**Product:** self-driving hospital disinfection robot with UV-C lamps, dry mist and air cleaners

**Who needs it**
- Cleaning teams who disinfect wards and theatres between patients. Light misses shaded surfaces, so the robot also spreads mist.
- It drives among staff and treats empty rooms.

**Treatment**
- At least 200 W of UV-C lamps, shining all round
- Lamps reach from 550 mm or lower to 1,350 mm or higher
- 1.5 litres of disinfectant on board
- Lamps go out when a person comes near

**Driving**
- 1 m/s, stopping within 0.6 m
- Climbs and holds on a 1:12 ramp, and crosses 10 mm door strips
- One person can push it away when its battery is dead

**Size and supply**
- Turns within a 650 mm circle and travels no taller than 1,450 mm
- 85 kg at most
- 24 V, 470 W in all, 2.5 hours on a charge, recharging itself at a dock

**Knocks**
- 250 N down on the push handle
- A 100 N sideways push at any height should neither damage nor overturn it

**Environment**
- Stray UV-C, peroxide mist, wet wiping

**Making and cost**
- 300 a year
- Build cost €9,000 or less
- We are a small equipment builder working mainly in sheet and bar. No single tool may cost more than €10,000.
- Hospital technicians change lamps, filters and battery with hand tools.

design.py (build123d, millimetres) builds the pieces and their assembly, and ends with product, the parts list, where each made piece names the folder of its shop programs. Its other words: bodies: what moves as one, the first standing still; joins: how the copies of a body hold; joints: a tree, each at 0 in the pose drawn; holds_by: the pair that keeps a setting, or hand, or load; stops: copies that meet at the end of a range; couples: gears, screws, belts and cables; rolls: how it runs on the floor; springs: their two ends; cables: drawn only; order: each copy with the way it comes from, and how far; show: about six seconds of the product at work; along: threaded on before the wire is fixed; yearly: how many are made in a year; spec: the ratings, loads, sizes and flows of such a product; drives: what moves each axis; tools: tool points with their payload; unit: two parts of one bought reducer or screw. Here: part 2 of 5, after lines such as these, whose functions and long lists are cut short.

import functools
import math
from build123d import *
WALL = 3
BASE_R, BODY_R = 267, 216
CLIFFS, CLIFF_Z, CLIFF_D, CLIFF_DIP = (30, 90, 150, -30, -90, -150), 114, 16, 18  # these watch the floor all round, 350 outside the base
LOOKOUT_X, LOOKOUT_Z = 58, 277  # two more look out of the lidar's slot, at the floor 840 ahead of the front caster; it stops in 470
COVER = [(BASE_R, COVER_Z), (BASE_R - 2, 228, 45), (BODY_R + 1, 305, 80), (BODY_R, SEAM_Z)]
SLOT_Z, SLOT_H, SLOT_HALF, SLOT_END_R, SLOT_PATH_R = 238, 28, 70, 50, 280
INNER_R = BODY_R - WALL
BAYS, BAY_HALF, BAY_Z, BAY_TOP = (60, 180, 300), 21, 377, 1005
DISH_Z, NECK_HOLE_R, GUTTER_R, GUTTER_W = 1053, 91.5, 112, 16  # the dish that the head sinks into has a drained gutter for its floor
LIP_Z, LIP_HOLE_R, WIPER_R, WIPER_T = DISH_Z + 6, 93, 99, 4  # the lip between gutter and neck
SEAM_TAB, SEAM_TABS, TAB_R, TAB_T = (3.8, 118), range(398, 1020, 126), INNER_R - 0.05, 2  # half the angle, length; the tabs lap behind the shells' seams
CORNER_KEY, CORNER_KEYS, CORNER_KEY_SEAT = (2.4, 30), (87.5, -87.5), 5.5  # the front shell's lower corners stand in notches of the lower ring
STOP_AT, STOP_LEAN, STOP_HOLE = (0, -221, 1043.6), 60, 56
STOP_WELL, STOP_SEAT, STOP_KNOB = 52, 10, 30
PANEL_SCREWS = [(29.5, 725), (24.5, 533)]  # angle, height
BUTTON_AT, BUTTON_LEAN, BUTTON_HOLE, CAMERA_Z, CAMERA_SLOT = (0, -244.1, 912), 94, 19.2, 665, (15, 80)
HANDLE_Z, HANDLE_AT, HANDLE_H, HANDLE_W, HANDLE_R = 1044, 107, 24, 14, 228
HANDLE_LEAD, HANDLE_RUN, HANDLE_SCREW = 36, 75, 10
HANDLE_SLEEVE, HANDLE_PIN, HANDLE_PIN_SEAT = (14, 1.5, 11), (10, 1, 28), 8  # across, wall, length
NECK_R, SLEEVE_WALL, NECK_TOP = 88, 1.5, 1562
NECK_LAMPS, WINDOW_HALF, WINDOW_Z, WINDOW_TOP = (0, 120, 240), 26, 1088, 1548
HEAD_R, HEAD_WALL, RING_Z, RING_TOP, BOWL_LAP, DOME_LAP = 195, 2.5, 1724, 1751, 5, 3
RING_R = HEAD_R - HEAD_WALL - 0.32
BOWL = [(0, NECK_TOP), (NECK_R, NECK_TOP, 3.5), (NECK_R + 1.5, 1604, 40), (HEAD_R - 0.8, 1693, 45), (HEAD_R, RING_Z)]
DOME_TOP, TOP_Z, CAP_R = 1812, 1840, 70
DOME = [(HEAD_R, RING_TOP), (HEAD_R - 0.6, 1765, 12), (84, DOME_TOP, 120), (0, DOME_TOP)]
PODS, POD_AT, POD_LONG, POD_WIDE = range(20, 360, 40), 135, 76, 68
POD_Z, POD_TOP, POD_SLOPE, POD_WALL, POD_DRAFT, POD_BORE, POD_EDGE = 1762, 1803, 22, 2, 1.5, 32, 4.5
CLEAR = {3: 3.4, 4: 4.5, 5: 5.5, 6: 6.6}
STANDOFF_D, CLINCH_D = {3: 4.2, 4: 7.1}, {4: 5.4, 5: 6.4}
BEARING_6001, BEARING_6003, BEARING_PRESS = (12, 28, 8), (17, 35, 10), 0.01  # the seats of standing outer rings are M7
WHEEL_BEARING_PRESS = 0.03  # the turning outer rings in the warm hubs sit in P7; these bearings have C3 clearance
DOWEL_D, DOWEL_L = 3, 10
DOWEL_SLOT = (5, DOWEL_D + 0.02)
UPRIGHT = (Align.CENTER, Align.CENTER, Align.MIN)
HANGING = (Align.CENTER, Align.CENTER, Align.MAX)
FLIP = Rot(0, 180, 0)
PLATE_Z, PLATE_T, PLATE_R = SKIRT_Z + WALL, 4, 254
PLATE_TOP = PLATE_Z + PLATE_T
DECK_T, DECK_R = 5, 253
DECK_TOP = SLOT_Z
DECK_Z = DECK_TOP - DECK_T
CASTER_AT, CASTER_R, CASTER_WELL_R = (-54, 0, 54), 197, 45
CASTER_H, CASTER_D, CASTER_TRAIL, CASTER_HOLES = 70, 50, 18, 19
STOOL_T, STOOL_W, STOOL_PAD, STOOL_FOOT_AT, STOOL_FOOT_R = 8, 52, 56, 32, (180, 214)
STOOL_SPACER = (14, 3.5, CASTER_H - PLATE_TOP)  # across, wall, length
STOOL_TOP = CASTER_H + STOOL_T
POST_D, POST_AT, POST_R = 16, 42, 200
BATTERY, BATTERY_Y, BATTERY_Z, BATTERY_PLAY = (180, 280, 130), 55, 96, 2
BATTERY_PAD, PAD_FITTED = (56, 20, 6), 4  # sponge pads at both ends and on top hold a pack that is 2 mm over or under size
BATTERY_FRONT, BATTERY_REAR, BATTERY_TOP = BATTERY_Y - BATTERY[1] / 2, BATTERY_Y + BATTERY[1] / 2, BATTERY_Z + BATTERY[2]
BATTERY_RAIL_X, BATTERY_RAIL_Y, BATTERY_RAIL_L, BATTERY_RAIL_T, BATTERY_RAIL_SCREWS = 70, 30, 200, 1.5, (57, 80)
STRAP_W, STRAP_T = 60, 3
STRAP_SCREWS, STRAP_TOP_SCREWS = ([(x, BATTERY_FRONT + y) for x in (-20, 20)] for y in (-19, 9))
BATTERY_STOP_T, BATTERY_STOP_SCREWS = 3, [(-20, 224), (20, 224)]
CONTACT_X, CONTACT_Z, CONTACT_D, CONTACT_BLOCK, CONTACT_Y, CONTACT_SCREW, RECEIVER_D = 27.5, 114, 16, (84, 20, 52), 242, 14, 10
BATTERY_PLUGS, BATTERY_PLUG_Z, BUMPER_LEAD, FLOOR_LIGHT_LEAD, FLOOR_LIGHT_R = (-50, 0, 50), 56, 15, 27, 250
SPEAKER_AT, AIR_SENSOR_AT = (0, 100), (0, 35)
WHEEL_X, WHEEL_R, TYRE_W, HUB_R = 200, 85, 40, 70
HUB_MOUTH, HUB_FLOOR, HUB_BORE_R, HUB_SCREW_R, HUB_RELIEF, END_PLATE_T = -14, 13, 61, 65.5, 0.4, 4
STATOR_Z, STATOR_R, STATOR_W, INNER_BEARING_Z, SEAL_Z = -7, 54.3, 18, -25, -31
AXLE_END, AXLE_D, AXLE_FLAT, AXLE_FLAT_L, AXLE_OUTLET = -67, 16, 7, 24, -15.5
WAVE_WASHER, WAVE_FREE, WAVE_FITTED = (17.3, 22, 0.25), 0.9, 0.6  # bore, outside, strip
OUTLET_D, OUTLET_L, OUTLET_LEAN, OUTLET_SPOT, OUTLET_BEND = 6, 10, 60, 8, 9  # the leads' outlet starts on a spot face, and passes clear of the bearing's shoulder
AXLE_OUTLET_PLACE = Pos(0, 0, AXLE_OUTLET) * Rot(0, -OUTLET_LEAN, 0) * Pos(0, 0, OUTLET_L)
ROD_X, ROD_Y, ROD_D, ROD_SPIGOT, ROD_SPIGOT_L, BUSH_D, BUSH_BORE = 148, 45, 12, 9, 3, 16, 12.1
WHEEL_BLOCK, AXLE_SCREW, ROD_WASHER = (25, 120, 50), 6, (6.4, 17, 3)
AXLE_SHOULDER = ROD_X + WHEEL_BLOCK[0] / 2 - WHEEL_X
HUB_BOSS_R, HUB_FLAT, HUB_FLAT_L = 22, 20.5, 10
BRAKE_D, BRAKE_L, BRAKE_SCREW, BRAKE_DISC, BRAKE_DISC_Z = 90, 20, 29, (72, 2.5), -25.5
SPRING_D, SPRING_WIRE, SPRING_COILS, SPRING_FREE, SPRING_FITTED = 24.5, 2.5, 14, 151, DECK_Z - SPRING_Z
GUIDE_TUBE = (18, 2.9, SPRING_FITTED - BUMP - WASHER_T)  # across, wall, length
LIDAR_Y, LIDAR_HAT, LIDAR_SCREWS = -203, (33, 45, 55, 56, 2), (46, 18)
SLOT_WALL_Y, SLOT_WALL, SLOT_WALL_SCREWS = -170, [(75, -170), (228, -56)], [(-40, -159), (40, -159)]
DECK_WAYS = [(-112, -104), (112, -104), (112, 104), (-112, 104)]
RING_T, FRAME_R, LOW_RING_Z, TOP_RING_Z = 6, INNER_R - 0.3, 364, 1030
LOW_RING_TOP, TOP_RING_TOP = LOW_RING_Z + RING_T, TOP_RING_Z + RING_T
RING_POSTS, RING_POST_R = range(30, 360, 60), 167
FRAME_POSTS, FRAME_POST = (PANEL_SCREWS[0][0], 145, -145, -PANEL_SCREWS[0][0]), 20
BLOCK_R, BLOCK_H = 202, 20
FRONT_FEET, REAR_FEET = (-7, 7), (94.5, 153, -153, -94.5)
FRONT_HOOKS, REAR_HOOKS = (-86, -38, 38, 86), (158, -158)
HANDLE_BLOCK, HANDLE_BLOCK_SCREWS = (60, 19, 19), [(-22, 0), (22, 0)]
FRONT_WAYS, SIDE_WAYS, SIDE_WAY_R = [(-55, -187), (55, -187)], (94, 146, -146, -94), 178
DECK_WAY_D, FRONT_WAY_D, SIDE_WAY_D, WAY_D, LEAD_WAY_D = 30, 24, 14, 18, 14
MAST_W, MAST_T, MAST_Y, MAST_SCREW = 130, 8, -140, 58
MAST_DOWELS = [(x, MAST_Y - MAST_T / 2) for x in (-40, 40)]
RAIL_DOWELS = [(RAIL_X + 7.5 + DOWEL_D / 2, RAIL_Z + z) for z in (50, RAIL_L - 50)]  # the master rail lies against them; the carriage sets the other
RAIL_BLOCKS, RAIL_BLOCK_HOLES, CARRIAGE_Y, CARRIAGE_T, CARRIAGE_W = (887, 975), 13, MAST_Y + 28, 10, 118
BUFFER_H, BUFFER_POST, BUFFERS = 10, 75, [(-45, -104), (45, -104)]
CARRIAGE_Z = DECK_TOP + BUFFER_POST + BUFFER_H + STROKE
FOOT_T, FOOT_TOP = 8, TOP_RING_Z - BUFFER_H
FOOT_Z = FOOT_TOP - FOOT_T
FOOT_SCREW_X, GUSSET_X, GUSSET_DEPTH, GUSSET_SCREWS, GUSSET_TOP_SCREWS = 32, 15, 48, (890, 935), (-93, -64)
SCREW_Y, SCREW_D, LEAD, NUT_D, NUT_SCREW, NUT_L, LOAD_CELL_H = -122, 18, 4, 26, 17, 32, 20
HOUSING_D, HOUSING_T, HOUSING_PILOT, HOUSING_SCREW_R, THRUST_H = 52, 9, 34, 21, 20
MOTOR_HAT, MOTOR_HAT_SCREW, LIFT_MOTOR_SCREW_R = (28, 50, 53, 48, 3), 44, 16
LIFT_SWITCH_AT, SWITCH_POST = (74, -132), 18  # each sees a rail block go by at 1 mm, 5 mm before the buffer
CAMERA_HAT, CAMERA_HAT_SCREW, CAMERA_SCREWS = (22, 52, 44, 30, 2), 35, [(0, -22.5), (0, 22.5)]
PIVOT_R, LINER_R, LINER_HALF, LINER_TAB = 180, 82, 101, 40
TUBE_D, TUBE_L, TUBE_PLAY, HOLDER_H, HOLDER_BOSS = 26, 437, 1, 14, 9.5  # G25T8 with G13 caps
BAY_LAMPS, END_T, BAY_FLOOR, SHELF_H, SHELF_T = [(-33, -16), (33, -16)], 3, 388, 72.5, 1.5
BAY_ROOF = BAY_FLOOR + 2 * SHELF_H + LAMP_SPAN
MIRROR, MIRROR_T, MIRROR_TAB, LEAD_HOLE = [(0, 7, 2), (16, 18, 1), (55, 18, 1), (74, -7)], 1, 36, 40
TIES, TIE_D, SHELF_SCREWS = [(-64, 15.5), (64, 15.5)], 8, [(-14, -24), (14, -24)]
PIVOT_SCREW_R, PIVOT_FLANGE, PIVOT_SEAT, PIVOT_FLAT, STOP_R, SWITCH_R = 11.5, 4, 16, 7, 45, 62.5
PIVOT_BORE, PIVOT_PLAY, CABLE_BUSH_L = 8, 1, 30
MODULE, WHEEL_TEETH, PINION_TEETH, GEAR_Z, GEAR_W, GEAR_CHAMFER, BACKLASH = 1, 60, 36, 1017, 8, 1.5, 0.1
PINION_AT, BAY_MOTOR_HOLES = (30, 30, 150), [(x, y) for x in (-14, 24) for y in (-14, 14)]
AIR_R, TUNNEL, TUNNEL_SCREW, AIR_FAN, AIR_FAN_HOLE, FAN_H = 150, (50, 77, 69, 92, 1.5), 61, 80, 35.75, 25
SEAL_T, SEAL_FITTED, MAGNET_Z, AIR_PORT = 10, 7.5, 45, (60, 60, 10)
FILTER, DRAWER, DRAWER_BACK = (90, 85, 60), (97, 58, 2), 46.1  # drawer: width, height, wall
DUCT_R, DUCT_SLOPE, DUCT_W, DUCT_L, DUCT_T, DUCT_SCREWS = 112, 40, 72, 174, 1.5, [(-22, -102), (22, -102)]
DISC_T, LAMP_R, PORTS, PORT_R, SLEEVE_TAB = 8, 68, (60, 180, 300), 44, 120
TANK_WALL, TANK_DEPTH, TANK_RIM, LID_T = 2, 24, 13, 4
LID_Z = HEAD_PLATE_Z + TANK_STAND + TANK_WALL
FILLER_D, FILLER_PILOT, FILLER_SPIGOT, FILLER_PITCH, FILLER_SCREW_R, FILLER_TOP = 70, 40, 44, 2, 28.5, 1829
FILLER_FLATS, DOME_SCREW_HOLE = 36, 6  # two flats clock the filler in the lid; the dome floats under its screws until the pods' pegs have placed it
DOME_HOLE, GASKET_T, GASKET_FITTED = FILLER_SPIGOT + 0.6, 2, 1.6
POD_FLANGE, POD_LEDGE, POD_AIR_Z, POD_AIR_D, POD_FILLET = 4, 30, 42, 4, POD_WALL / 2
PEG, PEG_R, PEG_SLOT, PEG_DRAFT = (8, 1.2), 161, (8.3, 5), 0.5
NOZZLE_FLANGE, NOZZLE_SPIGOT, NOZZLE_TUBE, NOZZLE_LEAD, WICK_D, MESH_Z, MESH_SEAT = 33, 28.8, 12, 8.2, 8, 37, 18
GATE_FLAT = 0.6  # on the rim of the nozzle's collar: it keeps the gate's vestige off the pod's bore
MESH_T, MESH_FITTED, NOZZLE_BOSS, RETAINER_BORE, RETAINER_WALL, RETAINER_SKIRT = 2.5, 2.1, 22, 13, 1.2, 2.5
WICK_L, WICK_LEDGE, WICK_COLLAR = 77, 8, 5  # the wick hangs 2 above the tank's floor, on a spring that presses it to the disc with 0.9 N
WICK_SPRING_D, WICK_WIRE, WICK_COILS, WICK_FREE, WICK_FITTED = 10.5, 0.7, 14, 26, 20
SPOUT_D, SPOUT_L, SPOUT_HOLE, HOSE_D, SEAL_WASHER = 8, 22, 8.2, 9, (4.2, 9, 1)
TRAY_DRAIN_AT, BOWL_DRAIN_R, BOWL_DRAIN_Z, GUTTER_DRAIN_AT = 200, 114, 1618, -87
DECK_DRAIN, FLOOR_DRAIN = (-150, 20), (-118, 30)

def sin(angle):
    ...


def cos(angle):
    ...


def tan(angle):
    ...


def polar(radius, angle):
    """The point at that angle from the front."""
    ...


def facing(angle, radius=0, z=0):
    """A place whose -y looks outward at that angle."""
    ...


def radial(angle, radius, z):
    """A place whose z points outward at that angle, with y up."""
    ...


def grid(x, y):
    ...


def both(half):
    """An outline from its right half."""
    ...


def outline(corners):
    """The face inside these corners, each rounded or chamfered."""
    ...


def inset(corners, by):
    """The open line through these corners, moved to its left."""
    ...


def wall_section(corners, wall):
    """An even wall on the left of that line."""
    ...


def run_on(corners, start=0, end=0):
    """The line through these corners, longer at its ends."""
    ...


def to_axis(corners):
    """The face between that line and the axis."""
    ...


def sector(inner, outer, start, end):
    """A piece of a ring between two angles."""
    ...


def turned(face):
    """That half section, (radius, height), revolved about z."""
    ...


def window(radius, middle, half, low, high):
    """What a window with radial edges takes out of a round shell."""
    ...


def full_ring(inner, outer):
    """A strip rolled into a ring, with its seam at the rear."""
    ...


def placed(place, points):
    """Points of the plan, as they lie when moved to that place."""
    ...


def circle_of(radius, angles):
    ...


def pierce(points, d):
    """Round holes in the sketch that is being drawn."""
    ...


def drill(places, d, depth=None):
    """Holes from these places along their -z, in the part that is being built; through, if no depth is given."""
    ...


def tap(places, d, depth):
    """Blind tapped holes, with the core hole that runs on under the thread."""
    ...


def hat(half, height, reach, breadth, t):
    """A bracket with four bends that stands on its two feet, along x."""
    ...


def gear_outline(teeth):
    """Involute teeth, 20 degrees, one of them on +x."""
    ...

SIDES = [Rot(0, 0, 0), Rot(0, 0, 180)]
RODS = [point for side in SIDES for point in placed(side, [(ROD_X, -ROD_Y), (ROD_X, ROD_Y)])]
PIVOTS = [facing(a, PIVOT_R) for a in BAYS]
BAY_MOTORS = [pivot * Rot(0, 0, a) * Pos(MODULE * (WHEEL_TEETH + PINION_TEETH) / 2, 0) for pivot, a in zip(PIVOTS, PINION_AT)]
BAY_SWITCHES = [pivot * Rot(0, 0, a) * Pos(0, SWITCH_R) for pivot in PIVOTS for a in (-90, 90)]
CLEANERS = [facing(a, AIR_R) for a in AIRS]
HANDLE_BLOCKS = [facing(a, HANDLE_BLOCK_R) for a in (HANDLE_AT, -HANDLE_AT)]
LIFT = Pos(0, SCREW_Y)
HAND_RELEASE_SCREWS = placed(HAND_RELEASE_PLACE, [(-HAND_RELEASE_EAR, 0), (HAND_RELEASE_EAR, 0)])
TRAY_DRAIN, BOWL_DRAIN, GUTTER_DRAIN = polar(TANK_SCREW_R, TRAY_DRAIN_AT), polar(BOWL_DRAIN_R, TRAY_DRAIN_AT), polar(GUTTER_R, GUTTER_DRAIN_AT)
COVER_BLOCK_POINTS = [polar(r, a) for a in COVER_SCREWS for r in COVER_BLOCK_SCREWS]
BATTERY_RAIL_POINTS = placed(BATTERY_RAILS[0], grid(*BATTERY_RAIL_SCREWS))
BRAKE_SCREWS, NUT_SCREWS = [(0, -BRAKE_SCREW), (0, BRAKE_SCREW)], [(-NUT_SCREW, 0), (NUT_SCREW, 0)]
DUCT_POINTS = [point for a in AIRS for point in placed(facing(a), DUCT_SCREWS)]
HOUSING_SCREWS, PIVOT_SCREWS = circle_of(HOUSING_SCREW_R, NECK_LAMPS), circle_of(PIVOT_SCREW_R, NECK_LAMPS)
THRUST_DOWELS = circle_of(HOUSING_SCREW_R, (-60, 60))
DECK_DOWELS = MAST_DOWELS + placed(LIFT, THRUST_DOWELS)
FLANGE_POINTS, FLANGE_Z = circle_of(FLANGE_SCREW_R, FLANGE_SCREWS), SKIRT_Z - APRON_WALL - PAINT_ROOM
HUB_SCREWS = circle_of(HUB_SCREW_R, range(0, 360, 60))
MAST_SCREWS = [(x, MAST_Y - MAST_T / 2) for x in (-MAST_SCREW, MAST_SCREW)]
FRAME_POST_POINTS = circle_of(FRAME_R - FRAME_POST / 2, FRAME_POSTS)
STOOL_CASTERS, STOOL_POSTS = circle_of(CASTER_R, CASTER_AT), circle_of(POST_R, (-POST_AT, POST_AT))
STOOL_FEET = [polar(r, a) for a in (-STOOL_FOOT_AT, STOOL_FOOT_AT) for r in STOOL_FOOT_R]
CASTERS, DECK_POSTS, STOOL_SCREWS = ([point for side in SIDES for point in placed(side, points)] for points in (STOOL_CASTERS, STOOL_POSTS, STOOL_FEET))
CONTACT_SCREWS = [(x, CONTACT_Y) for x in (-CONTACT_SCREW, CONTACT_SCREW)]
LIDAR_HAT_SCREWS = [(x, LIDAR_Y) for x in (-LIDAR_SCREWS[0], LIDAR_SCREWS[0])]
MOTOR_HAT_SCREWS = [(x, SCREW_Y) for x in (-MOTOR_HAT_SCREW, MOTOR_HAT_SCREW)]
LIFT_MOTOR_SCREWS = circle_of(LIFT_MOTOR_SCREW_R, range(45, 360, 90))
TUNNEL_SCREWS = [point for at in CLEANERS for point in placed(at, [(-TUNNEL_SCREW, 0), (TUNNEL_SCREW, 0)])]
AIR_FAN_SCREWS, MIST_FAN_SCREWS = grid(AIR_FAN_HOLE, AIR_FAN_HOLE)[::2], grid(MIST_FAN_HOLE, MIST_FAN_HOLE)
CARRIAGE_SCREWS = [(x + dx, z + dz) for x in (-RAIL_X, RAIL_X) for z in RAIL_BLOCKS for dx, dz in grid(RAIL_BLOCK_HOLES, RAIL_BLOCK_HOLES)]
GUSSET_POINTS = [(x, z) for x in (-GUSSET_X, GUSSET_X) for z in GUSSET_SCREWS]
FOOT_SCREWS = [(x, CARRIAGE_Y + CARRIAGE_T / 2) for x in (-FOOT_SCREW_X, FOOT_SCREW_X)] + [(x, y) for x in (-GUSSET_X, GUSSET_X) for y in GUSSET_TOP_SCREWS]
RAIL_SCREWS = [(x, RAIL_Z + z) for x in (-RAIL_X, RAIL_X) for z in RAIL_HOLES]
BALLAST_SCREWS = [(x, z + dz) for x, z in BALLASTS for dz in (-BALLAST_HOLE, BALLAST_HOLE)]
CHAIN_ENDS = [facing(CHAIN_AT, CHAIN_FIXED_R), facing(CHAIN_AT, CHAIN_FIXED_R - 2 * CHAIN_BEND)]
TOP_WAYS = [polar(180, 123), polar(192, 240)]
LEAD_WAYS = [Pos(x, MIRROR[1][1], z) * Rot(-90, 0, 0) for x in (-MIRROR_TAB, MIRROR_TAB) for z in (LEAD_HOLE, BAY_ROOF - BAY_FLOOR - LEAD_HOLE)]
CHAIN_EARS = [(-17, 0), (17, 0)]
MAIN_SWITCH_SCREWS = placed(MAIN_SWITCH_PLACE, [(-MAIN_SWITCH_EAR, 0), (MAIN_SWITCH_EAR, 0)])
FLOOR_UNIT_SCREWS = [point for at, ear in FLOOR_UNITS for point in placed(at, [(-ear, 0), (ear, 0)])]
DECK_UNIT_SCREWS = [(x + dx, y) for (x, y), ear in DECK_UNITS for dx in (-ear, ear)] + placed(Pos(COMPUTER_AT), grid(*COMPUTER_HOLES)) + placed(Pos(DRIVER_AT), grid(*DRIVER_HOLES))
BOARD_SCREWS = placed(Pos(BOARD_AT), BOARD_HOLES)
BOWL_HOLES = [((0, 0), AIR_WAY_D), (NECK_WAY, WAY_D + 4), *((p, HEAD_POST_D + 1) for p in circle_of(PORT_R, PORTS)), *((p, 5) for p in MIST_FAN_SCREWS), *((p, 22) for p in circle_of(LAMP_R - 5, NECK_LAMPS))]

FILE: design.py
def make_bowl():
    with BuildPart() as bowl:
        add(turned(wall_section(run_on(BOWL, end=2), HEAD_WALL)))
        split(bisect_by=Plane.XY.offset(RING_Z), keep=Keep.BOTTOM)
        with BuildSketch(Plane.XY.offset(NECK_TOP)):  # the floor's openings
            for at, d in BOWL_HOLES:
                with Locations(at):
                    Circle(d / 2)
        extrude(amount=HEAD_WALL, mode=Mode.SUBTRACT)
        drill([(*BOWL_DRAIN, BOWL_DRAIN_Z + 20)], HOSE_D + 1, 20)
    return bowl.part


def make_light_ring():
    with BuildPart() as ring:
        with BuildSketch(Plane.XY.offset(RING_Z - BOWL_LAP)):
            add(full_ring(RING_R - WALL, RING_R))
        extrude(amount=RING_TOP - RING_Z + BOWL_LAP + DOME_LAP)
    return ring.part


def pod_plan(less):
    """A pod's egg shape from above, narrow toward the cap."""
    points = [((POD_WIDE / 2 - less) * sin(a) * (1 + 0.16 * cos(a)), (less - POD_LONG / 2) * cos(a)) for a in range(0, 360, 30)]
    return Face(Wire([Edge.make_spline(points, periodic=True, parameters=list(range(len(points) + 1)))]))


def dome_openings():
    return [facing(a, POD_AT) * pod_plan(-0.2) for a in PODS]


def make_dome():
    with BuildPart() as dome:
        add(Rot(0, 0, 30) * turned(wall_section(run_on(DOME, start=2), HEAD_WALL)))
        split(bisect_by=Plane.XY.offset(RING_TOP))
        with BuildSketch(Plane.XY.offset(RING_TOP)):
            add(dome_openings())
            Circle(DOME_HOLE / 2)
            with Locations(*circle_of(FILLER_SCREW_R, NECK_LAMPS)):
                Circle(DOME_SCREW_HOLE / 2)
        extrude(amount=100, mode=Mode.SUBTRACT)
    return dome.part


def pod_top(less):
    return Plane((0, 0, POD_TOP - POD_Z), z_dir=(0, -sin(POD_SLOPE), cos(POD_SLOPE))).offset(-less)


def pod_body(less):
    """A pod as a solid, or its hollow."""
    with BuildPart() as body:
        for z in (0, 70):
            with BuildSketch(Plane.XY.offset(z)):
                add(pod_plan(less + z * tan(POD_DRAFT)))
        loft(ruled=True)
        split(bisect_by=pod_top(less), keep=Keep.BOTTOM)
        fillet(body.faces().sort_by(Axis.Z)[-1].edges(), POD_EDGE - less)
    return body.part


def pod_well():
    """The bore that takes a nozzle, with a ledge under its O-ring."""
    r, ledge = POD_BORE / 2, NOZZLE_SPIGOT / 2 + 0.2
    return turned(outline([(0, POD_LEDGE - 3), (ledge - 0.05, POD_LEDGE - 3), (ledge, POD_LEDGE), (r - 0.03, POD_LEDGE), (r + 0.4, 60), (0, 60)]))


def under_dome(less):
    """All that lies that far under the dome's inside, about a pod's own origin."""
    return Pos(0, POD_AT, -POD_Z) * turned(to_axis(inset(run_on(DOME, start=30), HEAD_WALL + less)))


def pod_peg():
    """A blade under the pod's skin. Its tip stands in a slot of the tank's lid and puts the pod's bore over its grommet"""
    tip, y = LID_Z + 0.5 - POD_Z, POD_AT - PEG_R
    with BuildPart() as peg:
        with BuildSketch(Plane.XY.offset(tip)):
            with Locations((0, y)):
                Rectangle(*PEG)
        extrude(amount=POD_TOP - POD_Z - tip, taper=-PEG_DRAFT)
        chamfer(peg.faces().sort_by(Axis.Z)[0].edges().filter_by(Axis.Y), 1)
        split(bisect_by=pod_top(POD_WALL / 2), keep=Keep.BOTTOM)
    return peg.part


def pod_foot(part):
    """The edges where a pod's wall meets its flange."""
    at_foot = lambda at: pod_plan(0).is_inside((at.X, at.Y)) and pod_top(0).to_local_coords(at).Z < -POD_EDGE - 2
    return part.edges().filter_by(GeomType.BSPLINE).filter_by(lambda edge: at_foot(edge @ 0.5))


def pod_hollow():
    """What lies under a pod's skin, its flange and the boss round its bore."""
    boss = POD_BORE / 2 + POD_WALL
    with BuildPart() as hollow:
        add(under_dome(POD_WALL))
        add(pod_body(POD_WALL))
        fillet(pod_foot(hollow), POD_FILLET + POD_WALL)
        add(turned(outline([(0, POD_LEDGE - POD_WALL), (boss, POD_LEDGE - POD_WALL), (boss + 0.5, 60), (0, 60)])), mode=Mode.SUBTRACT)
        fillet(hollow.edges().filter_by(GeomType.ELLIPSE), POD_FILLET)
        add(pod_peg(), mode=Mode.SUBTRACT)
    return hollow.part


def pod_air_holes():
    """In the well's high side, above the rim that liquid runs off by: they blow across the disc."""
    return [Pos(0, 0, POD_AIR_Z) * Rot(0, 0, a) * Rot(90, 0, 0) * Pos(0, 0, 1 - POD_BORE / 2) for a in (-25, 0, 25)]


def pod_blank():
    """A pod as it leaves the mould; its flange is bonded under the dome and seals the opening."""
    with BuildPart() as pod:
        extrude(pod_plan(-POD_FLANGE), amount=70)
        add(under_dome(0.1), mode=Mode.INTERSECT)
        add(pod_body(0))
        fillet(pod_foot(pod), POD_FILLET)  # under the dome
        add(pod_peg())
        add(pod_hollow(), mode=Mode.SUBTRACT)
        add(pod_well(), mode=Mode.SUBTRACT)
    return pod.part


def make_pod():
    with BuildPart() as pod:
        add(pod_blank())
        drill(pod_air_holes(), POD_AIR_D, 4)
    return pod.part


def nozzle_bore():
    """The mesh disc's seat, the bore for the wick with a ledge for its spring, and the hole for the disc's lead, which the disc's ring covers."""
    low, guide, room, top = LID_Z - 6 - POD_Z, WICK_D / 2 + 0.2, WICK_SPRING_D / 2 + 0.2, MESH_Z + MESH_FITTED
    with BuildPart() as bore:
        add(turned(outline([(0, low), (guide, low), (guide + 0.3, WICK_LEDGE), (room, WICK_LEDGE), (room + 0.3, MESH_Z), (MESH_SEAT / 2, MESH_Z), (MESH_SEAT / 2, top), (0, top)])))
        with Locations((0, -NOZZLE_LEAD, NOZZLE_FLANGE)):
            Cone(0.65, 0.75, MESH_Z - NOZZLE_FLANGE, align=UPRIGHT)
    return bore.part


def make_nozzle():
    """Goes down into the tank until its shoulder meets the grommet; it is pulled by a loop of its lead and changed with disc, wick and plug."""
    low, shoulder, tube, spigot = LID_Z - 6 - POD_Z, LID_Z + LID_T + 2 - POD_Z, NOZZLE_TUBE / 2, NOZZLE_SPIGOT / 2
    flange, top, skirt, boss, rim = POD_BORE / 2 - 0.2, NOZZLE_FLANGE + 2.5, POD_LEDGE - POD_WALL, NOZZLE_BOSS / 2, MESH_Z + MESH_FITTED
    with BuildPart() as nozzle:
        add(turned(outline([(0, low), (tube - 0.1, low, -0.5), (tube + 0.05, shoulder), (tube + 1, shoulder), (tube + 1.4, NOZZLE_FLANGE), (spigot - 2, NOZZLE_FLANGE), (spigot - 1.9, skirt),
                            (spigot - 0.06, skirt, -0.5), (spigot + 0.02, NOZZLE_FLANGE), (flange, NOZZLE_FLANGE), (flange, top), (boss + 0.1, top), (boss, rim), (0, rim)])))
        add(nozzle_bore(), mode=Mode.SUBTRACT)
        split(bisect_by=Plane.YZ.offset(flange - GATE_FLAT), keep=Keep.BOTTOM)
    return nozzle.part


def make_disc_retainer():
    """Welded over the nozzle's boss: it squeezes the disc's ring and holds it down on the sprung wick"""
    boss, bore, t, skirt = NOZZLE_BOSS / 2 + 0.1, RETAINER_BORE / 2, RETAINER_WALL, -RETAINER_SKIRT
    with BuildPart() as retainer:
        add(turned(outline([(bore, 0), (boss, 0), (boss + 0.1, skirt), (boss + t + 0.1, skirt), (boss + t, t, 0.8), (bore + t / 2, t)])))
    return retainer.part


def make_wick_spring():
    return pipe(WICK_SPRING_D, WICK_WIRE, WICK_FITTED)


def make_cap():
    """Filler cap, M44 x 2, vented."""
    high, thread = TOP_Z - DOME_TOP, FILLER_TOP - DOME_TOP + 1
    core = FILLER_SPIGOT / 2 - 0.55 * FILLER_PITCH
    with BuildPart() as cap:
        add(turned(outline([(36, 0, -0.5), (CAP_R, 0, -0.5), (CAP_R, high, 5), (0, high), (0, thread + 5), (core, thread + 5), (core, thread), (FILLER_SPIGOT / 2, thread), (FILLER_SPIGOT / 2, 5), (36, 5)])))
        drill([(0, 0, high)], 2, 6)
    return cap.part


def make_stop_cup():
    """The well in the nose round the stop button, with room for the fingers that reset it; 22.3 mm panel hole."""
    seat, rim, low = STOP_HOLE / 2 - 0.2, STOP_HOLE / 2 + 2, -STOP_SEAT - WALL
    with BuildPart() as cup:
        add(turned(outline([(11.15, low), (seat, low, -0.5), (seat, 0), (rim, 0), (rim, 1.5, -0.5), (STOP_WELL / 2, 1.5, -0.5), (STOP_WELL / 2, -STOP_SEAT), (11.15, -STOP_SEAT)])))
    return cup.part


# ---------------------------------------------------------------- chassis

def post(d, length, thread):
    """A round bar, tapped at both ends."""
    with BuildPart() as bar:
        Cylinder(d / 2, length, align=UPRIGHT)
        chamfer(bar.edges().filter_by(GeomType.CIRCLE), 0.5)
        tap([Pos(0, 0, length), FLIP], thread, 3 * thread)
    return bar.part


def pipe(d, wall, length):
    with BuildPart() as tube:
        with BuildSketch():
            Circle(d / 2)
            Circle(d / 2 - wall, mode=Mode.SUBTRACT)
        extrude(amount=length)
    return tube.part


def make_bottom_plate():
    with BuildPart() as plate:
        with BuildSketch():
            Circle(PLATE_R)
            with Locations(*[side * Pos(WHEEL_X, 0) for side in SIDES]):
                RectangleRounded(TYRE_W + 10, 2 * WHEEL_R + 4, 8, mode=Mode.SUBTRACT)
                with Locations((AXLE_SHOULDER - 2.5, 0)):
                    RectangleRounded(2 * BRAKE_L, 78, 6, align=(Align.MIN, Align.CENTER), mode=Mode.SUBTRACT)  # the brakes
            pierce(CASTERS, 2 * CASTER_WELL_R)
            pierce(RODS, ROD_SPIGOT)
            pierce(STRAP_SCREWS + BATTERY_RAIL_POINTS + FLANGE_POINTS + FLOOR_UNIT_SCREWS, 4)
            pierce(STOOL_SCREWS, CLEAR[6])
            pierce([FLOOR_DRAIN], SIDE_WAY_D)
            pierce([AIR_SENSOR_AT], 16)
            pierce([SPEAKER_AT], 44)
            pierce([polar(FLOOR_LIGHT_R, FLOOR_LIGHT_LEAD)], 14)
        extrude(amount=PLATE_T)
    return plate.part


def make_caster_stool():
    """An arc on four spacers: three casters hang under it and two deck posts stand on it. The rear one's tongue carries the contact block."""
    with BuildPart() as stool:
        with BuildSketch():
            add(sector(CASTER_R - STOOL_W / 2, CASTER_R + STOOL_W / 2, CASTER_AT[0], CASTER_AT[-1]))
            with Locations(*STOOL_CASTERS[::2], (0, STOOL_PAD / 2 - CONTACT_Y - CONTACT_BLOCK[1] / 2)):
                RectangleRounded(STOOL_PAD, STOOL_PAD, 6)
            for at in STOOL_CASTERS:
                pierce(placed(Pos(at), grid(CASTER_HOLES, CASTER_HOLES)), 5)
            pierce(placed(SIDES[1], CONTACT_SCREWS), 5)
            pierce(STOOL_FEET, 6)
            pierce(STOOL_POSTS, CLEAR[6])
        extrude(amount=STOOL_T)
    return stool.part


def make_stool_spacer():
    return pipe(*STOOL_SPACER)


def make_deck_post():
    return post(POST_D, DECK_Z - STOOL_TOP, 6)


def make_ring_post():
    return post(POST_D, LOW_RING_Z - DECK_TOP, 6)


def make_battery_rail():
    """The battery slides in on two of them from the rear, over the skirt."""
    side, shelf, t = BATTERY[0] / 2 + BATTERY_PLAY, BATTERY_Z - PLATE_TOP, BATTERY_RAIL_T
    with BuildPart() as rail:
        with BuildSketch(Plane.XZ):
            add(wall_section([(side, shelf + 25), (side, shelf, t), (BATTERY_RAIL_X, shelf, 2 * t), (BATTERY_RAIL_X, t, t), (BATTERY_RAIL_SCREWS[0] - 9, t)], t))
        extrude(amount=BATTERY_RAIL_L / 2, both=True)
        drill(grid(*BATTERY_RAIL_SCREWS)[1:3], CLEAR[4])
    return rail.part


def make_battery_strap():
    """Stands before the battery, screwed to the bottom plate and the deck."""
    front, high, t = BATTERY_FRONT - PAD_FITTED, DECK_Z - STRAP_T - PLATE_TOP, STRAP_T
    with BuildPart() as strap:
        with BuildSketch(Plane.YZ):
            add(wall_section([(front - 23, 0), (front, 0, 2 * t), (front, high, t), (front + 40, high)], t))
        extrude(amount=STRAP_W / 2, both=True)
        drill(STRAP_SCREWS, CLEAR[4])
        drill(STRAP_TOP_SCREWS, 4)
    return strap.part


def make_battery_pad():
    with BuildPart() as pad:
        with BuildSketch():
            RectangleRounded(*BATTERY_PAD[:2], 4)
        extrude(amount=BATTERY_PAD[2])
    return pad.part


def make_battery_stop():
    """Hangs under the deck, behind the battery."""
    rear, t = BATTERY_REAR + PAD_FITTED, BATTERY_STOP_T
    with BuildPart() as stop:
        with BuildSketch(Plane.YZ):
            add(wall_section([(BATTERY_STOP_SCREWS[0][1] + 8, 0), (rear, 0, 2 * t), (rear, -54)], t))
        extrude(amount=STRAP_W / 2, both=True)
        drill(BATTERY_STOP_SCREWS, 4)
    return stop.part


def make_contact_block():
    with BuildPart() as block:
        Box(*CONTACT_BLOCK, align=UPRIGHT)
        drill([(-CONTACT_SCREW, 0), (CONTACT_SCREW, 0)], CLEAR[5])
        drill([Pos(0, 0, CONTACT_Z - STOOL_TOP) * Rot(90, 0, 0)], RECEIVER_D)
        drill([Pos(x, 0, CONTACT_Z - STOOL_TOP) * Rot(90, 0, 0) for x in (-CONTACT_X, CONTACT_X)], CLEAR[6])
    return block.part


def make_contact():
    """Charging contact with an M6 stud."""
    out, stud = BASE_R - CONTACT_Y - CONTACT_BLOCK[1] / 2, CONTACT_BLOCK[1] + 10
    with BuildPart() as contact:
        add(turned(outline([(0, -stud), (3, -stud, -0.7), (3, 0), (CONTACT_D / 2, 0, -0.3), (CONTACT_D / 2, out, 2), (0, out)])))
    return contact.part


def dowel_slots():
    """The mast and the thrust housing each have one dowel in a reamed hole of the deck, and one in a slot that points at it."""
    with BuildSketch() as slots:
        with Locations(*DECK_DOWELS[1::2]):
            SlotOverall(*DOWEL_SLOT)
    return slots.sketch


def make_deck():
    with BuildPart() as deck:
        with BuildSketch():
            Circle(DECK_R)
            with Locations((0, LIDAR_Y)):
                RectangleRounded(62, 62, 3, mode=Mode.SUBTRACT)
            pierce(DECK_POSTS + circle_of(RING_POST_R, RING_POSTS), CLEAR[6])
            pierce(RODS, ROD_SPIGOT)
            pierce(DECK_DOWELS[::2], DOWEL_D)
            add(dowel_slots(), mode=Mode.SUBTRACT)
            pierce(COVER_BLOCK_POINTS + BATTERY_STOP_SCREWS + STRAP_TOP_SCREWS, CLEAR[4])
            pierce(CONTACT_SCREWS, 10)  # for the driver
            pierce(MAST_SCREWS, CLEAR[5])
            pierce([(0, SCREW_Y)], 23)
            pierce(placed(LIFT, HOUSING_SCREWS) + LIDAR_HAT_SCREWS + MOTOR_HAT_SCREWS + SLOT_WALL_SCREWS + DECK_UNIT_SCREWS + MAIN_SWITCH_SCREWS + HAND_RELEASE_SCREWS + BUFFERS, 4)
            pierce(BOARD_SCREWS, STANDOFF_D[3])
            pierce(DECK_WAYS, DECK_WAY_D)
            pierce([DECK_DRAIN], SIDE_WAY_D)
        extrude(amount=DECK_T)
    return deck.part


def make_lidar_bracket():
    with BuildPart() as bracket:
        add(hat(*LIDAR_HAT))
        drill([(side * x, 0) for x in LIDAR_SCREWS for side in (-1, 1)], CLEAR[4])
    return bracket.part


def make_slot_wall():
    """The dark back of the lidar's slot. Its middle rises under the hood and carries the two far cliff sensors."""
    (knee, _), (tip, tip_y), t = *SLOT_WALL, 1.5
    with BuildPart() as wall:
        with BuildSketch(Plane.XY.offset(3 * t)):
            add(wall_section([(-tip, tip_y), (-knee, SLOT_WALL_Y, 2 * t), (knee, SLOT_WALL_Y, 2 * t), (tip, tip_y)], t))
        extrude(amount=SLOT_H - 3 * t)
        with BuildSketch(Plane.YZ):
            add(wall_section([(SLOT_WALL_Y, 4 * t), (SLOT_WALL_Y, 0, 2 * t), (SLOT_WALL_Y + 18, 0)], t))
        extrude(amount=knee - 15, both=True)
        with BuildSketch(Plane.XZ.offset(-SLOT_WALL_Y)):
            add(outline(both([(knee - 3, SLOT_H), (knee - 3, LOOKOUT_Z + 14 - DECK_TOP, 5)])))
            pierce([(x, LOOKOUT_Z - DECK_TOP) for x in (-LOOKOUT_X, LOOKOUT_X)], CLIFF_D + 0.2)
        extrude(amount=-t)
        drill(SLOT_WALL_SCREWS, CLEAR[4])
    return wall.part


# ---------------------------------------------------------------- drive wheels

def make_guide_rod():
    """Its spigots stand in reamed holes of the bottom plate and the deck."""
    length, spigot = DECK_Z - PLATE_TOP, ROD_SPIGOT / 2 - 0.01
    low, high = -ROD_SPIGOT_L, length + ROD_SPIGOT_L
    with BuildPart() as rod:
        add(turned(outline([(0, low), (spigot, low, -0.5), (spigot, 0), (ROD_D / 2, 0, -0.3), (ROD_D / 2, length, -0.3), (spigot, length), (spigot, high, -0.5), (0, high)])))
        tap([Pos(0, 0, high), Pos(0, 0, low) * FLIP], 6, 18)
    return rod.part


def make_guide_tube():
    return pipe(*GUIDE_TUBE)


def make_guide_bush():
    bore, outside = BUSH_BORE / 2, BUSH_D / 2 + 0.02
    with BuildPart() as bush:
        add(turned(outline([(bore, 0, -0.4), (outside, 0, -0.5), (outside, WHEEL_BLOCK[2], -0.5), (bore, WHEEL_BLOCK[2], -0.4)])))
    return bush.part


def make_wheel_spring():
    return pipe(SPRING_D, SPRING_WIRE, SPRING_FITTED)

def make_wheel_carrier():
    top = WHEEL_BLOCK[2] / 2
    with BuildPart() as carrier:
        Box(*WHEEL_BLOCK)
        with Locations((0, -ROD_Y, top), (0, ROD_Y, top)):
            CounterSinkHole(BUSH_D / 2, BUSH_D / 2 + 0.5, None, 90)
        with Locations(Pos(WHEEL_BLOCK[0] / 2, 0) * Rot(0, 90, 0)):
            CounterSinkHole(AXLE_D / 2, AXLE_D / 2 + 0.3, None, 90)
        drill([(x, 0, top) for x in (-AXLE_SCREW, AXLE_SCREW)], 6, top)
        drill([Rot(0, 90, 0) * Pos(point) for point in BRAKE_SCREWS], CLEAR[4])
    return carrier.part


def make_axle():
    """Hollow for the cable. The standing inner rings of two 6003 bearings slip onto its g6 journals; the outboard one floats on a wave washer."""
    shank, journal, seat = AXLE_D / 2 - 0.02, BEARING_6003[0] / 2 - 0.006, 10.02
    shoulder, collar, end = AXLE_SHOULDER, INNER_BEARING_Z + BEARING_6003[2], HUB_FLOOR + BEARING_6003[2] - 0.5
    with BuildPart() as axle:
        add(turned(outline([(0, AXLE_END), (shank, AXLE_END, -0.5), (shank, shoulder), (journal, shoulder, -0.3), (journal, collar), (11, collar, -0.3), (11, STATOR_Z, -0.3),
                            (seat, STATOR_Z), (seat, HUB_FLOOR - WAVE_FITTED, -0.5), (journal, HUB_FLOOR - WAVE_FITTED), (journal, end, -0.5), (0, end)])))
        drill([Pos(0, 0, AXLE_END) * FLIP], 8, AXLE_OUTLET + 4 - AXLE_END)
        drill([AXLE_OUTLET_PLACE * FLIP], OUTLET_SPOT, OUTLET_L)
        drill([AXLE_OUTLET_PLACE], OUTLET_D, OUTLET_L)
        with Locations((-AXLE_FLAT, 0, AXLE_END)):
            Box(3, 20, AXLE_FLAT_L, align=(Align.MAX, Align.CENTER, Align.MIN), mode=Mode.SUBTRACT)
    return axle.part


def make_hub():
    seat, deep = (BEARING_6003[1] - WHEEL_BEARING_PRESS) / 2, HUB_FLOOR + BEARING_6003[2]
    with BuildPart() as hub:
        add(turned(outline([(HUB_BORE_R, HUB_MOUTH, -0.5), (HUB_R, HUB_MOUTH, -0.3), (HUB_R, HUB_FLOOR + 5, -1), (22, HUB_FLOOR + 5), (22, deep + 3, -1), (0, deep + 3), (0, deep + HUB_RELIEF),
                            (12.5, deep + HUB_RELIEF), (12.5, deep), (seat, deep), (seat, HUB_FLOOR, -0.5), (HUB_BORE_R, HUB_FLOOR)])))
        tap([Pos(*point, HUB_MOUTH) * FLIP for point in HUB_SCREWS], 4, 10)
    return hub.part


def make_hub_plate():
    seat, spigot, back = (BEARING_6003[1] - WHEEL_BEARING_PRESS) / 2, HUB_BORE_R - 0.03, HUB_MOUTH - END_PLATE_T
    with BuildPart() as plate:
        add(turned(outline([(14, SEAL_Z, -0.5), (HUB_BOSS_R, SEAL_Z, -1), (HUB_BOSS_R, back), (HUB_R, back, -0.5), (HUB_R, HUB_MOUTH, -0.3), (spigot, HUB_MOUTH), (spigot, HUB_MOUTH + 2, -0.5),
                            (seat, HUB_MOUTH + 2, -0.5), (seat, INNER_BEARING_Z), (14, INNER_BEARING_Z)])))
        drill(HUB_SCREWS, CLEAR[4])
        with Locations(*[side * Pos(0, HUB_FLAT, SEAL_Z) for side in SIDES]):  # two flats drive the brake's disc
            Box(30, 3, HUB_FLAT_L, align=(Align.CENTER, Align.MIN, Align.MIN), mode=Mode.SUBTRACT)
    return plate.part


def make_tyre():
    half = TYRE_W / 2
    with BuildPart() as tyre:
        add(turned(outline([(HUB_R, -half, 1), (WHEEL_R, -half, 6), (WHEEL_R, half, 6), (HUB_R, half, 1)])))
    return tyre.part


# ---------------------------------------------------------------- body frame

def ring_pattern():
    """What both rings have: the seats of posts, pivots and liners."""
    with BuildSketch() as ring:
        Circle(FRAME_R)
        pierce(FRAME_POST_POINTS, CLEAR[6])
        pierce([LIFT_SWITCH_AT], 3)
        for pivot in PIVOTS:
            pierce([pivot], HOUSING_PILOT + 0.2)
            pierce(placed(pivot, HOUSING_SCREWS), 4)
            add([pivot * sector(LINER_R - 3.5, LINER_R + 1, a - 6.3, a + 6.3) for a in (180 - LINER_TAB, 180 + LINER_TAB)], mode=Mode.SUBTRACT)
    return ring.sketch


def make_lower_ring():
    lift, mast = CARRIAGE_W / 2 + 2, MAST_W / 2 + 0.3
    with BuildPart() as ring:
        with BuildSketch():
            add(ring_pattern())
            add(outline(both([(lift, -50, 6), (lift, MAST_Y + 1), (mast, MAST_Y + 1), (mast, MAST_Y - MAST_T - 0.3)])), mode=Mode.SUBTRACT)
            with Locations(*PIVOTS):
                SlotArc(Edge.make_three_point_arc(*circle_of(STOP_R, (90.5, 180, 269.5))), RING_T, mode=Mode.SUBTRACT)
            with Locations(*CLEANERS):
                RectangleRounded(*AIR_PORT, mode=Mode.SUBTRACT)
            add([sector(INNER_R - TAB_T - 0.3, BODY_R, a - CORNER_KEY[0] - 0.15, a + CORNER_KEY[0] + 0.15) for a in CORNER_KEYS], mode=Mode.SUBTRACT)
            pierce(circle_of(RING_POST_R, RING_POSTS), CLEAR[6])
            pierce(circle_of(BLOCK_R, FRONT_FEET + REAR_FEET), 8.5)
            pierce(BAY_SWITCHES, 3)
            pierce(TUNNEL_SCREWS + DUCT_POINTS, 4)
            pierce(FRONT_WAYS, FRONT_WAY_D)
            pierce(circle_of(SIDE_WAY_R, SIDE_WAYS) + [GUTTER_DRAIN], SIDE_WAY_D)
        extrude(amount=RING_T)
    return ring.part


def make_top_ring():
    with BuildPart() as ring:
        with BuildSketch():
            add(ring_pattern())
            pierce([(0, 0)], 2 * NECK_HOLE_R)
            with Locations((0, -195)):
                RectangleRounded(68, 80, 6, mode=Mode.SUBTRACT)  # the stop button
            pierce([LIFT], HOUSING_PILOT + 0.2)
            pierce(MAST_SCREWS, CLEAR[5])
            pierce(placed(LIFT, HOUSING_SCREWS) + BUFFERS + placed(CHAIN_ENDS[0], CHAIN_EARS), 4)
            pierce(BAY_MOTORS, 14)
            pierce([point for at in BAY_MOTORS for point in placed(at, BAY_MOTOR_HOLES)], CLEAR[4])
            pierce([point for at in HANDLE_BLOCKS for point in placed(at, HANDLE_BLOCK_SCREWS)], 5)
            pierce(circle_of(BLOCK_R, FRONT_HOOKS + REAR_HOOKS), 3)
            pierce(circle_of(GUTTER_R, BAYS), STANDOFF_D[4])
            pierce([GUTTER_DRAIN], SIDE_WAY_D)
            pierce(TOP_WAYS, WAY_D)
        extrude(amount=RING_T)
    return ring.part


def make_frame_post():
    length = TOP_RING_Z - LOW_RING_TOP
    with BuildPart() as bar:
        Box(FRAME_POST, FRAME_POST, length, align=UPRIGHT)
        tap([Pos(0, 0, length), FLIP], 6, 18)
        tap([radial(0, FRAME_POST / 2, PANEL_SCREWS[0][1] - LOW_RING_TOP)], 3, 9)
    return bar.part


def shell_block_hole():
    """Left by two drafted pins that meet half way."""
    return turned(outline([(0, 0), (CLEAR[3] / 2 + 0.1, 0), (CLEAR[3] / 2, BLOCK_H / 2), (CLEAR[3] / 2 + 0.1, BLOCK_H), (0, BLOCK_H)]))


def make_shell_block():
    """Bonded to the inside of a shell or door; takes a 4.2 tapping screw, or lets an M3 pass."""
    with BuildPart() as block:
        with BuildSketch():
            add(Pos(0, BLOCK_R) * sector(INNER_R - 2.5, INNER_R - 0.02, -3.4, 3.4))
            Rectangle(2.5, INNER_R - BLOCK_R - 1, align=(Align.CENTER, Align.MAX))
            Circle(4.5)
        extrude(amount=BLOCK_H, taper=0.6)
        add(shell_block_hole(), mode=Mode.SUBTRACT)
    return block.part


def make_handle_block():
    with BuildPart() as block:
        Box(*HANDLE_BLOCK, align=UPRIGHT)
        drill(HANDLE_BLOCK_SCREWS, CLEAR[5])
        drill([radial(0, 0, HANDLE_Z - TOP_RING_TOP) * Pos(x, 0) for x in (-HANDLE_SCREW, HANDLE_SCREW)], 6)
        drill([radial(0, HANDLE_BLOCK[1] / 2, HANDLE_Z - TOP_RING_TOP) * Pos(x, 0) for x in (-HANDLE_SCREW, HANDLE_SCREW)], HANDLE_PIN[0], HANDLE_PIN_SEAT)
    return block.part


def make_handle_sleeve():
    """Passes through pad and shell, so that the handle is clamped metal to metal; the spring pin in it takes the shear."""
    return pipe(*HANDLE_SLEEVE)


def make_wiper():
    """Closed-cell EPDM sponge, bonded on the shoulder's lip: what runs down the neck is led over it into the gutter."""
    with BuildPart() as wiper:
        with BuildSketch():
            Circle(WIPER_R)
            pierce([(0, 0)], 2 * NECK_R - 0.4)
        extrude(amount=WIPER_T)
    return wiper.part


def make_camera_bracket():
    with BuildPart() as bracket:
        add(hat(*CAMERA_HAT))
        with BuildSketch(Plane.XY.offset(CAMERA_HAT[1])):
            RectangleRounded(24, 2 * CAMERA_SCREWS[1][1] + 11, 4)
        extrude(amount=CAMERA_HAT[4])
        drill([(-CAMERA_HAT_SCREW, 0), (CAMERA_HAT_SCREW, 0)], CLEAR[4])
        drill(CAMERA_SCREWS, CLEAR[3])
    return bracket.part


# ---------------------------------------------------------------- lift

def make_mast():
    """Drawn lying, with y up and the ballasts' side on top."""
    with BuildPart() as mast:
        with BuildSketch():
            arch = HOUSING_D / 2 + 2
            add(outline(both([(arch, DECK_TOP + THRUST_H + 8, 6), (arch, DECK_TOP), (MAST_W / 2, DECK_TOP), (MAST_W / 2, TOP_RING_Z)])))
            pierce(RAIL_SCREWS + BALLAST_SCREWS + [(x, CAMERA_Z) for x in (-CAMERA_HAT_SCREW, CAMERA_HAT_SCREW)], 4)
            pierce(RAIL_DOWELS, DOWEL_D)
        extrude(amount=MAST_T)
        drill([Pos(x, DECK_TOP, MAST_T / 2) * Rot(90, 0, 0) for x, _ in MAST_DOWELS], DOWEL_D, 8)
        tap([Pos(x, z, MAST_T / 2) * Rot(lean, 0, 0) for x, _ in MAST_SCREWS for z, lean in ((DECK_TOP, 90), (TOP_RING_Z, -90))], 5, 15)
    return mast.part


def make_carriage():
    """Drawn lying, with y up."""
    with BuildPart() as plate:
        with BuildSketch():
            add(outline(both([(CARRIAGE_W / 2, CARRIAGE_Z, 3), (CARRIAGE_W / 2, FOOT_Z), (23, FOOT_Z), (23, FOOT_Z - LOAD_CELL_H - NUT_L - 4, 5)])))
            pierce(CARRIAGE_SCREWS, CLEAR[4])
            pierce(GUSSET_POINTS, CLEAR[5])
        extrude(amount=CARRIAGE_T)
        tap([Pos(x, FOOT_Z, CARRIAGE_T / 2) * Rot(-90, 0, 0) for x in (-FOOT_SCREW_X, FOOT_SCREW_X)], 5, 14)
    return plate.part


def make_gusset():
    """Drawn lying: x runs back from the carriage, y up from the neck's foot."""
    low = GUSSET_SCREWS[0] - 15 - FOOT_Z
    with BuildPart() as gusset:
        with BuildSketch():
            add(outline([(0, 0), (0, low), (22, low, 5), (GUSSET_DEPTH, -24, 5), (GUSSET_DEPTH, 0)]))
        extrude(amount=CARRIAGE_T)
        tap([Pos(0, z - FOOT_Z, CARRIAGE_T / 2) * Rot(0, -90, 0) for z in GUSSET_SCREWS], 5, 12)
        tap([Pos(y - CARRIAGE_Y - CARRIAGE_T, 0, CARRIAGE_T / 2) * Rot(-90, 0, 0) for y in GUSSET_TOP_SCREWS], 5, 14)
    return gusset.part


def make_neck_foot():
    with BuildPart() as foot:
        with BuildSketch():
            Circle(NECK_R)
            add(outline(both([(CARRIAGE_W / 2, -40), (CARRIAGE_W / 2, CARRIAGE_Y, 3), (23, CARRIAGE_Y, 3), (23, MAST_Y + 2, 5)])))
            add([sector(NECK_R - SLEEVE_WALL - 0.3, NECK_R + 5, a - 6.2, a + 6.2) for a in (SLEEVE_TAB, -SLEEVE_TAB)], mode=Mode.SUBTRACT)
            pierce([LIFT], SCREW_D + 2)
            pierce(placed(LIFT, NUT_SCREWS), CLEAR[4])
            pierce(FOOT_SCREWS + circle_of(PORT_R, PORTS), CLEAR[5])
            pierce(placed(CHAIN_ENDS[1], CHAIN_EARS), 4)
            pierce([CHAIN_ENDS[1]], 18)
            pierce(circle_of(46, NECK_LAMPS[1:]), 36)  # air for the head
        extrude(amount=FOOT_T)
    return foot.part


def make_motor_bracket():
    with BuildPart() as bracket:
        add(hat(*MOTOR_HAT))
        drill([(0, 0)], 22.2)
        drill(LIFT_MOTOR_SCREWS + [(-MOTOR_HAT_SCREW, 0), (MOTOR_HAT_SCREW, 0)], CLEAR[4])
    return bracket.part


def make_thrust_housing():
    """Two 7001 bearings, held between its lip and the deck."""
    seat, deep = (BEARING_6001[1] - BEARING_PRESS) / 2, 2 * BEARING_6001[2]
    with BuildPart() as housing:
        add(turned(outline([(seat, 0, -0.5), (HOUSING_D / 2, 0, -0.5), (HOUSING_D / 2, THRUST_H, -0.5), (11.5, THRUST_H, -0.5), (11.5, deep), (seat, deep)])))
        drill(HOUSING_SCREWS, CLEAR[4])
        drill(THRUST_DOWELS, DOWEL_D)
    return housing.part


def make_bearing_housing():
    """For a 6001 bearing; its pilot stands in a ring."""
    seat, pilot, deep = (BEARING_6001[1] - BEARING_PRESS) / 2, HOUSING_PILOT / 2, BEARING_6001[2] - 3
    with BuildPart() as housing:
        add(turned(outline([(seat, -3, -0.5), (pilot, -3, -0.5), (pilot, 0), (HOUSING_D / 2, 0, -0.5), (HOUSING_D / 2, HOUSING_T, -0.5), (11.5, HOUSING_T, -0.5), (11.5, deep), (seat, deep)])))
        drill(HOUSING_SCREWS, CLEAR[4])
    return housing.part


# ---------------------------------------------------------------- lamp carriers

def make_bay_liner():
    """Keeps the light off what is inside; two tabs at each end stand in the rings."""
    with BuildPart() as liner:
        with BuildSketch(Plane.XY.offset(-3)):
            add(sector(LINER_R - 1, LINER_R, 180 - LINER_HALF, 180 + LINER_HALF))
        extrude(amount=TOP_RING_Z - LOW_RING_TOP + 6)
        for low in (-4, TOP_RING_Z - LOW_RING_TOP):
            add([window(LINER_R, a, half - 6, low, low + 4) for a, half in ((180, LINER_TAB), (0, 180 - LINER_TAB))], mode=Mode.SUBTRACT)
        corners = liner.edges().filter_by(GeomType.LINE).group_by(Axis.Z)
        chamfer(corners[0] + corners[-1], 2)  # the tabs' lead-in
    return liner.part


def make_carrier_plate():
    with BuildPart() as plate:
        with BuildSketch():
            with Locations((0, 56)):
                Circle(102)
            with Locations((0, -PIVOT_R)):
                Circle(INNER_R - 0.1, mode=Mode.INTERSECT)
            Circle(76, mode=Mode.INTERSECT)
            pierce([(0, 0)], 12.2)
            pierce(PIVOT_SCREWS, CLEAR[3])
            pierce(TIES + SHELF_SCREWS + [(0, BLOCK_R - PIVOT_R)], CLEAR[4])
            pierce([(STOP_R, 0)], CLEAR[5])
            with Locations(*[(x, MIRROR[1][1] + MIRROR_T / 2) for x in (-MIRROR_TAB, MIRROR_TAB)]):
                Rectangle(16.4, 2.2, mode=Mode.SUBTRACT)
        extrude(amount=END_T)
    return plate.part


def make_tie_rod():
    with BuildPart() as rod:
        Cylinder(TIE_D / 2, BAY_ROOF - BAY_FLOOR, align=UPRIGHT)
        tap([Pos(0, 0, BAY_ROOF - BAY_FLOOR), FLIP], 4, 12)
    return rod.part


def make_reflector():
    height, back = BAY_ROOF - BAY_FLOOR, MIRROR[1][1]
    with BuildPart() as mirror:
        with BuildSketch():
            add(wall_section([(-x, *rest) for x, *rest in MIRROR[:0:-1]] + MIRROR, MIRROR_T))
        extrude(amount=height)
        with Locations(*[(x, back + MIRROR_T / 2, height / 2) for x in (-MIRROR_TAB, MIRROR_TAB)]):
            Box(16, MIRROR_T, height + 2 * END_T - 1)
        drill(LEAD_WAYS, LEAD_WAY_D)  # the lamps' leads
    return mirror.part


def make_lamp_shelf():
    """Carries two lamp holders and hides their leads."""
    with BuildPart() as shelf:
        with BuildSketch(Plane.YZ):
            add(wall_section([(0, SHELF_H), (-34, SHELF_H, 2 * SHELF_T), (-41, 0, 2 * SHELF_T), (-17, 0)], SHELF_T))
        extrude(amount=60, both=True)
        with BuildSketch(Plane.XZ):
            add(outline(both([(26, -1), (26, 10), (48, SHELF_H - 10), (48, SHELF_H + 1)])))
        extrude(amount=60, both=True, mode=Mode.INTERSECT)
        drill([(*point, SHELF_H) for point in BAY_LAMPS], CLEAR[4], 2)
        drill([(x, y + HOLDER_BOSS, SHELF_H) for x, y in BAY_LAMPS], 6.4, 2)
        drill([(*point, SHELF_T) for point in SHELF_SCREWS], CLINCH_D[4], 2)
    return shelf.part


def pivot_section(bore, shoulder):
    """From the end plate's inner face to the end of a journal that slips into a 6001 bearing, so that no press goes through its balls."""
    journal, seat, end = BEARING_6001[0] / 2 - 0.01, PIVOT_SEAT / 2 - 0.02, shoulder + BEARING_6001[2] + 1
    return outline([(bore, -END_T), (6, -END_T, -0.5), (6, 0), (16, 0, -0.3), (16, PIVOT_FLANGE, -0.3), (seat, PIVOT_FLANGE), (seat, shoulder, -0.3), (journal, shoulder), (journal, end, -0.5), (bore, end)])


def make_lower_pivot():
    with BuildPart() as pivot:
        add(turned(pivot_section(PIVOT_BORE / 2, BAY_FLOOR - END_T - (LOW_RING_Z + 3))))
        drill(PIVOT_SCREWS, 3)
    return pivot.part


def make_upper_pivot():
    shoulder = TOP_RING_TOP - 3 - (BAY_ROOF + END_T) - PIVOT_PLAY
    with BuildPart() as pivot:
        add(turned(pivot_section(0, shoulder)))
        drill(PIVOT_SCREWS, 3)
        with Locations((PIVOT_FLAT, 0, PIVOT_FLANGE + 1.5)):
            Box(3, 20, 8, align=(Align.MIN, Align.CENTER, Align.MIN), mode=Mode.SUBTRACT)
    return pivot.part


def gear(teeth, bore, hub, hub_length):
    """Teeth from z = 0 up, with chamfered ends that lead them into mesh, and a hub under them with an M4 set screw."""
    end = MODULE * (teeth / 2 + 1) - GEAR_CHAMFER
    with BuildPart() as wheel:
        extrude(gear_outline(teeth), amount=GEAR_W)
        add(Rot(0, 0, 180 / teeth) * turned(outline([(0, -1), (end - 1, -1), (end + GEAR_W / 2, GEAR_W / 2), (end - 1, GEAR_W + 1), (0, GEAR_W + 1)])), mode=Mode.INTERSECT)
        Cylinder(hub / 2, hub_length, align=HANGING)
        with Locations(Pos(0, 0, -hub_length) * FLIP):
            CounterSinkHole(bore / 2, bore / 2 + 0.5, None, 90)
        drill([Pos(hub / 2, 0, -hub_length / 2) * Rot(0, 90, 0)], 4, hub / 2)
    return wheel.part


def make_carrier_gear():
    return gear(WHEEL_TEETH, PIVOT_SEAT, 30, GEAR_Z - BAY_ROOF - END_T - PIVOT_FLANGE)


def make_pinion():
    return gear(PINION_TEETH, 8, 20, 8)


# ---------------------------------------------------------------- air cleaners

def make_air_tunnel():
    """The drawer slides under it and holds to its back flap by a magnet; fan and plasma cell stand on it."""
    half, height, _, breadth, t = TUNNEL
    back = breadth / 2 + 3 * t
    with BuildPart() as tunnel:
        add(hat(*TUNNEL))
        with BuildSketch(Plane.YZ):
            add(wall_section([(back, height - 40), (back, height + t, 2 * t), (breadth / 2 - 1, height + t)], t))
        extrude(amount=20, both=True)
        drill([(0, 0, height + t)], AIR_FAN - 6, t)
        drill(AIR_FAN_SCREWS + [(-TUNNEL_SCREW, 0), (TUNNEL_SCREW, 0)], CLEAR[4])
    return tunnel.part


def duct_floor():
    """The air duct's floor: it runs down from the lower ring along -y, with z on the side of the air."""
    return facing(0, DUCT_R, LOW_RING_Z) * Rot(DUCT_SLOPE, 0, 0)


def make_air_duct():
    """A chute from the intake to the filter's port, closed by the service cover and the lower ring, so that no air is drawn through the base."""
    half, t, start, end = DUCT_W / 2, DUCT_T, 6, DUCT_L - 22
    room = [(3.8 - r, *rest) for r, *rest in inset(COVER[1:], WALL)]
    with BuildPart() as duct:
        with BuildSketch(duct_floor() * Pos(0, -start) * Rot(90, 0, 0)):
            add(wall_section([(half, 70), (half, 0, t), (-half, 0, t), (-half, 70)], t))
        extrude(amount=end - start)
        with BuildSketch(Plane.YZ):
            add(outline([room[0][:2], room[1], (room[2][0], LOW_RING_Z - 0.3), (0, LOW_RING_Z - 0.3), (0, room[0][1])]))
        extrude(amount=DUCT_W, both=True, mode=Mode.INTERSECT)
        with BuildSketch(duct_floor()):
            with Locations((0, 95 - DUCT_L)):
                Circle(95)
            with Locations((0, -end)):
                Rectangle(DUCT_W - 2 * t, 30, align=(Align.CENTER, Align.MAX), mode=Mode.INTERSECT)
        extrude(amount=-t)
        with BuildSketch(Plane.YZ):
            add(wall_section([(20 - DUCT_R, LOW_RING_Z), (-DUCT_R, LOW_RING_Z, 2 * t), (-DUCT_R - start * cos(DUCT_SLOPE), LOW_RING_Z - start * sin(DUCT_SLOPE))], t))
        extrude(amount=half - t, both=True)
        drill([(*point, LOW_RING_Z) for point in DUCT_SCREWS], CLEAR[4], t)
    return duct.part


def make_filter_seal():
    with BuildPart() as seal:
        with BuildSketch():
            RectangleRounded(DRAWER[0] - 3, TUNNEL[3] - 4, 6)
            RectangleRounded(*AIR_PORT, mode=Mode.SUBTRACT)
            pierce(AIR_FAN_SCREWS, 9)
        extrude(amount=SEAL_T)
    return seal.part
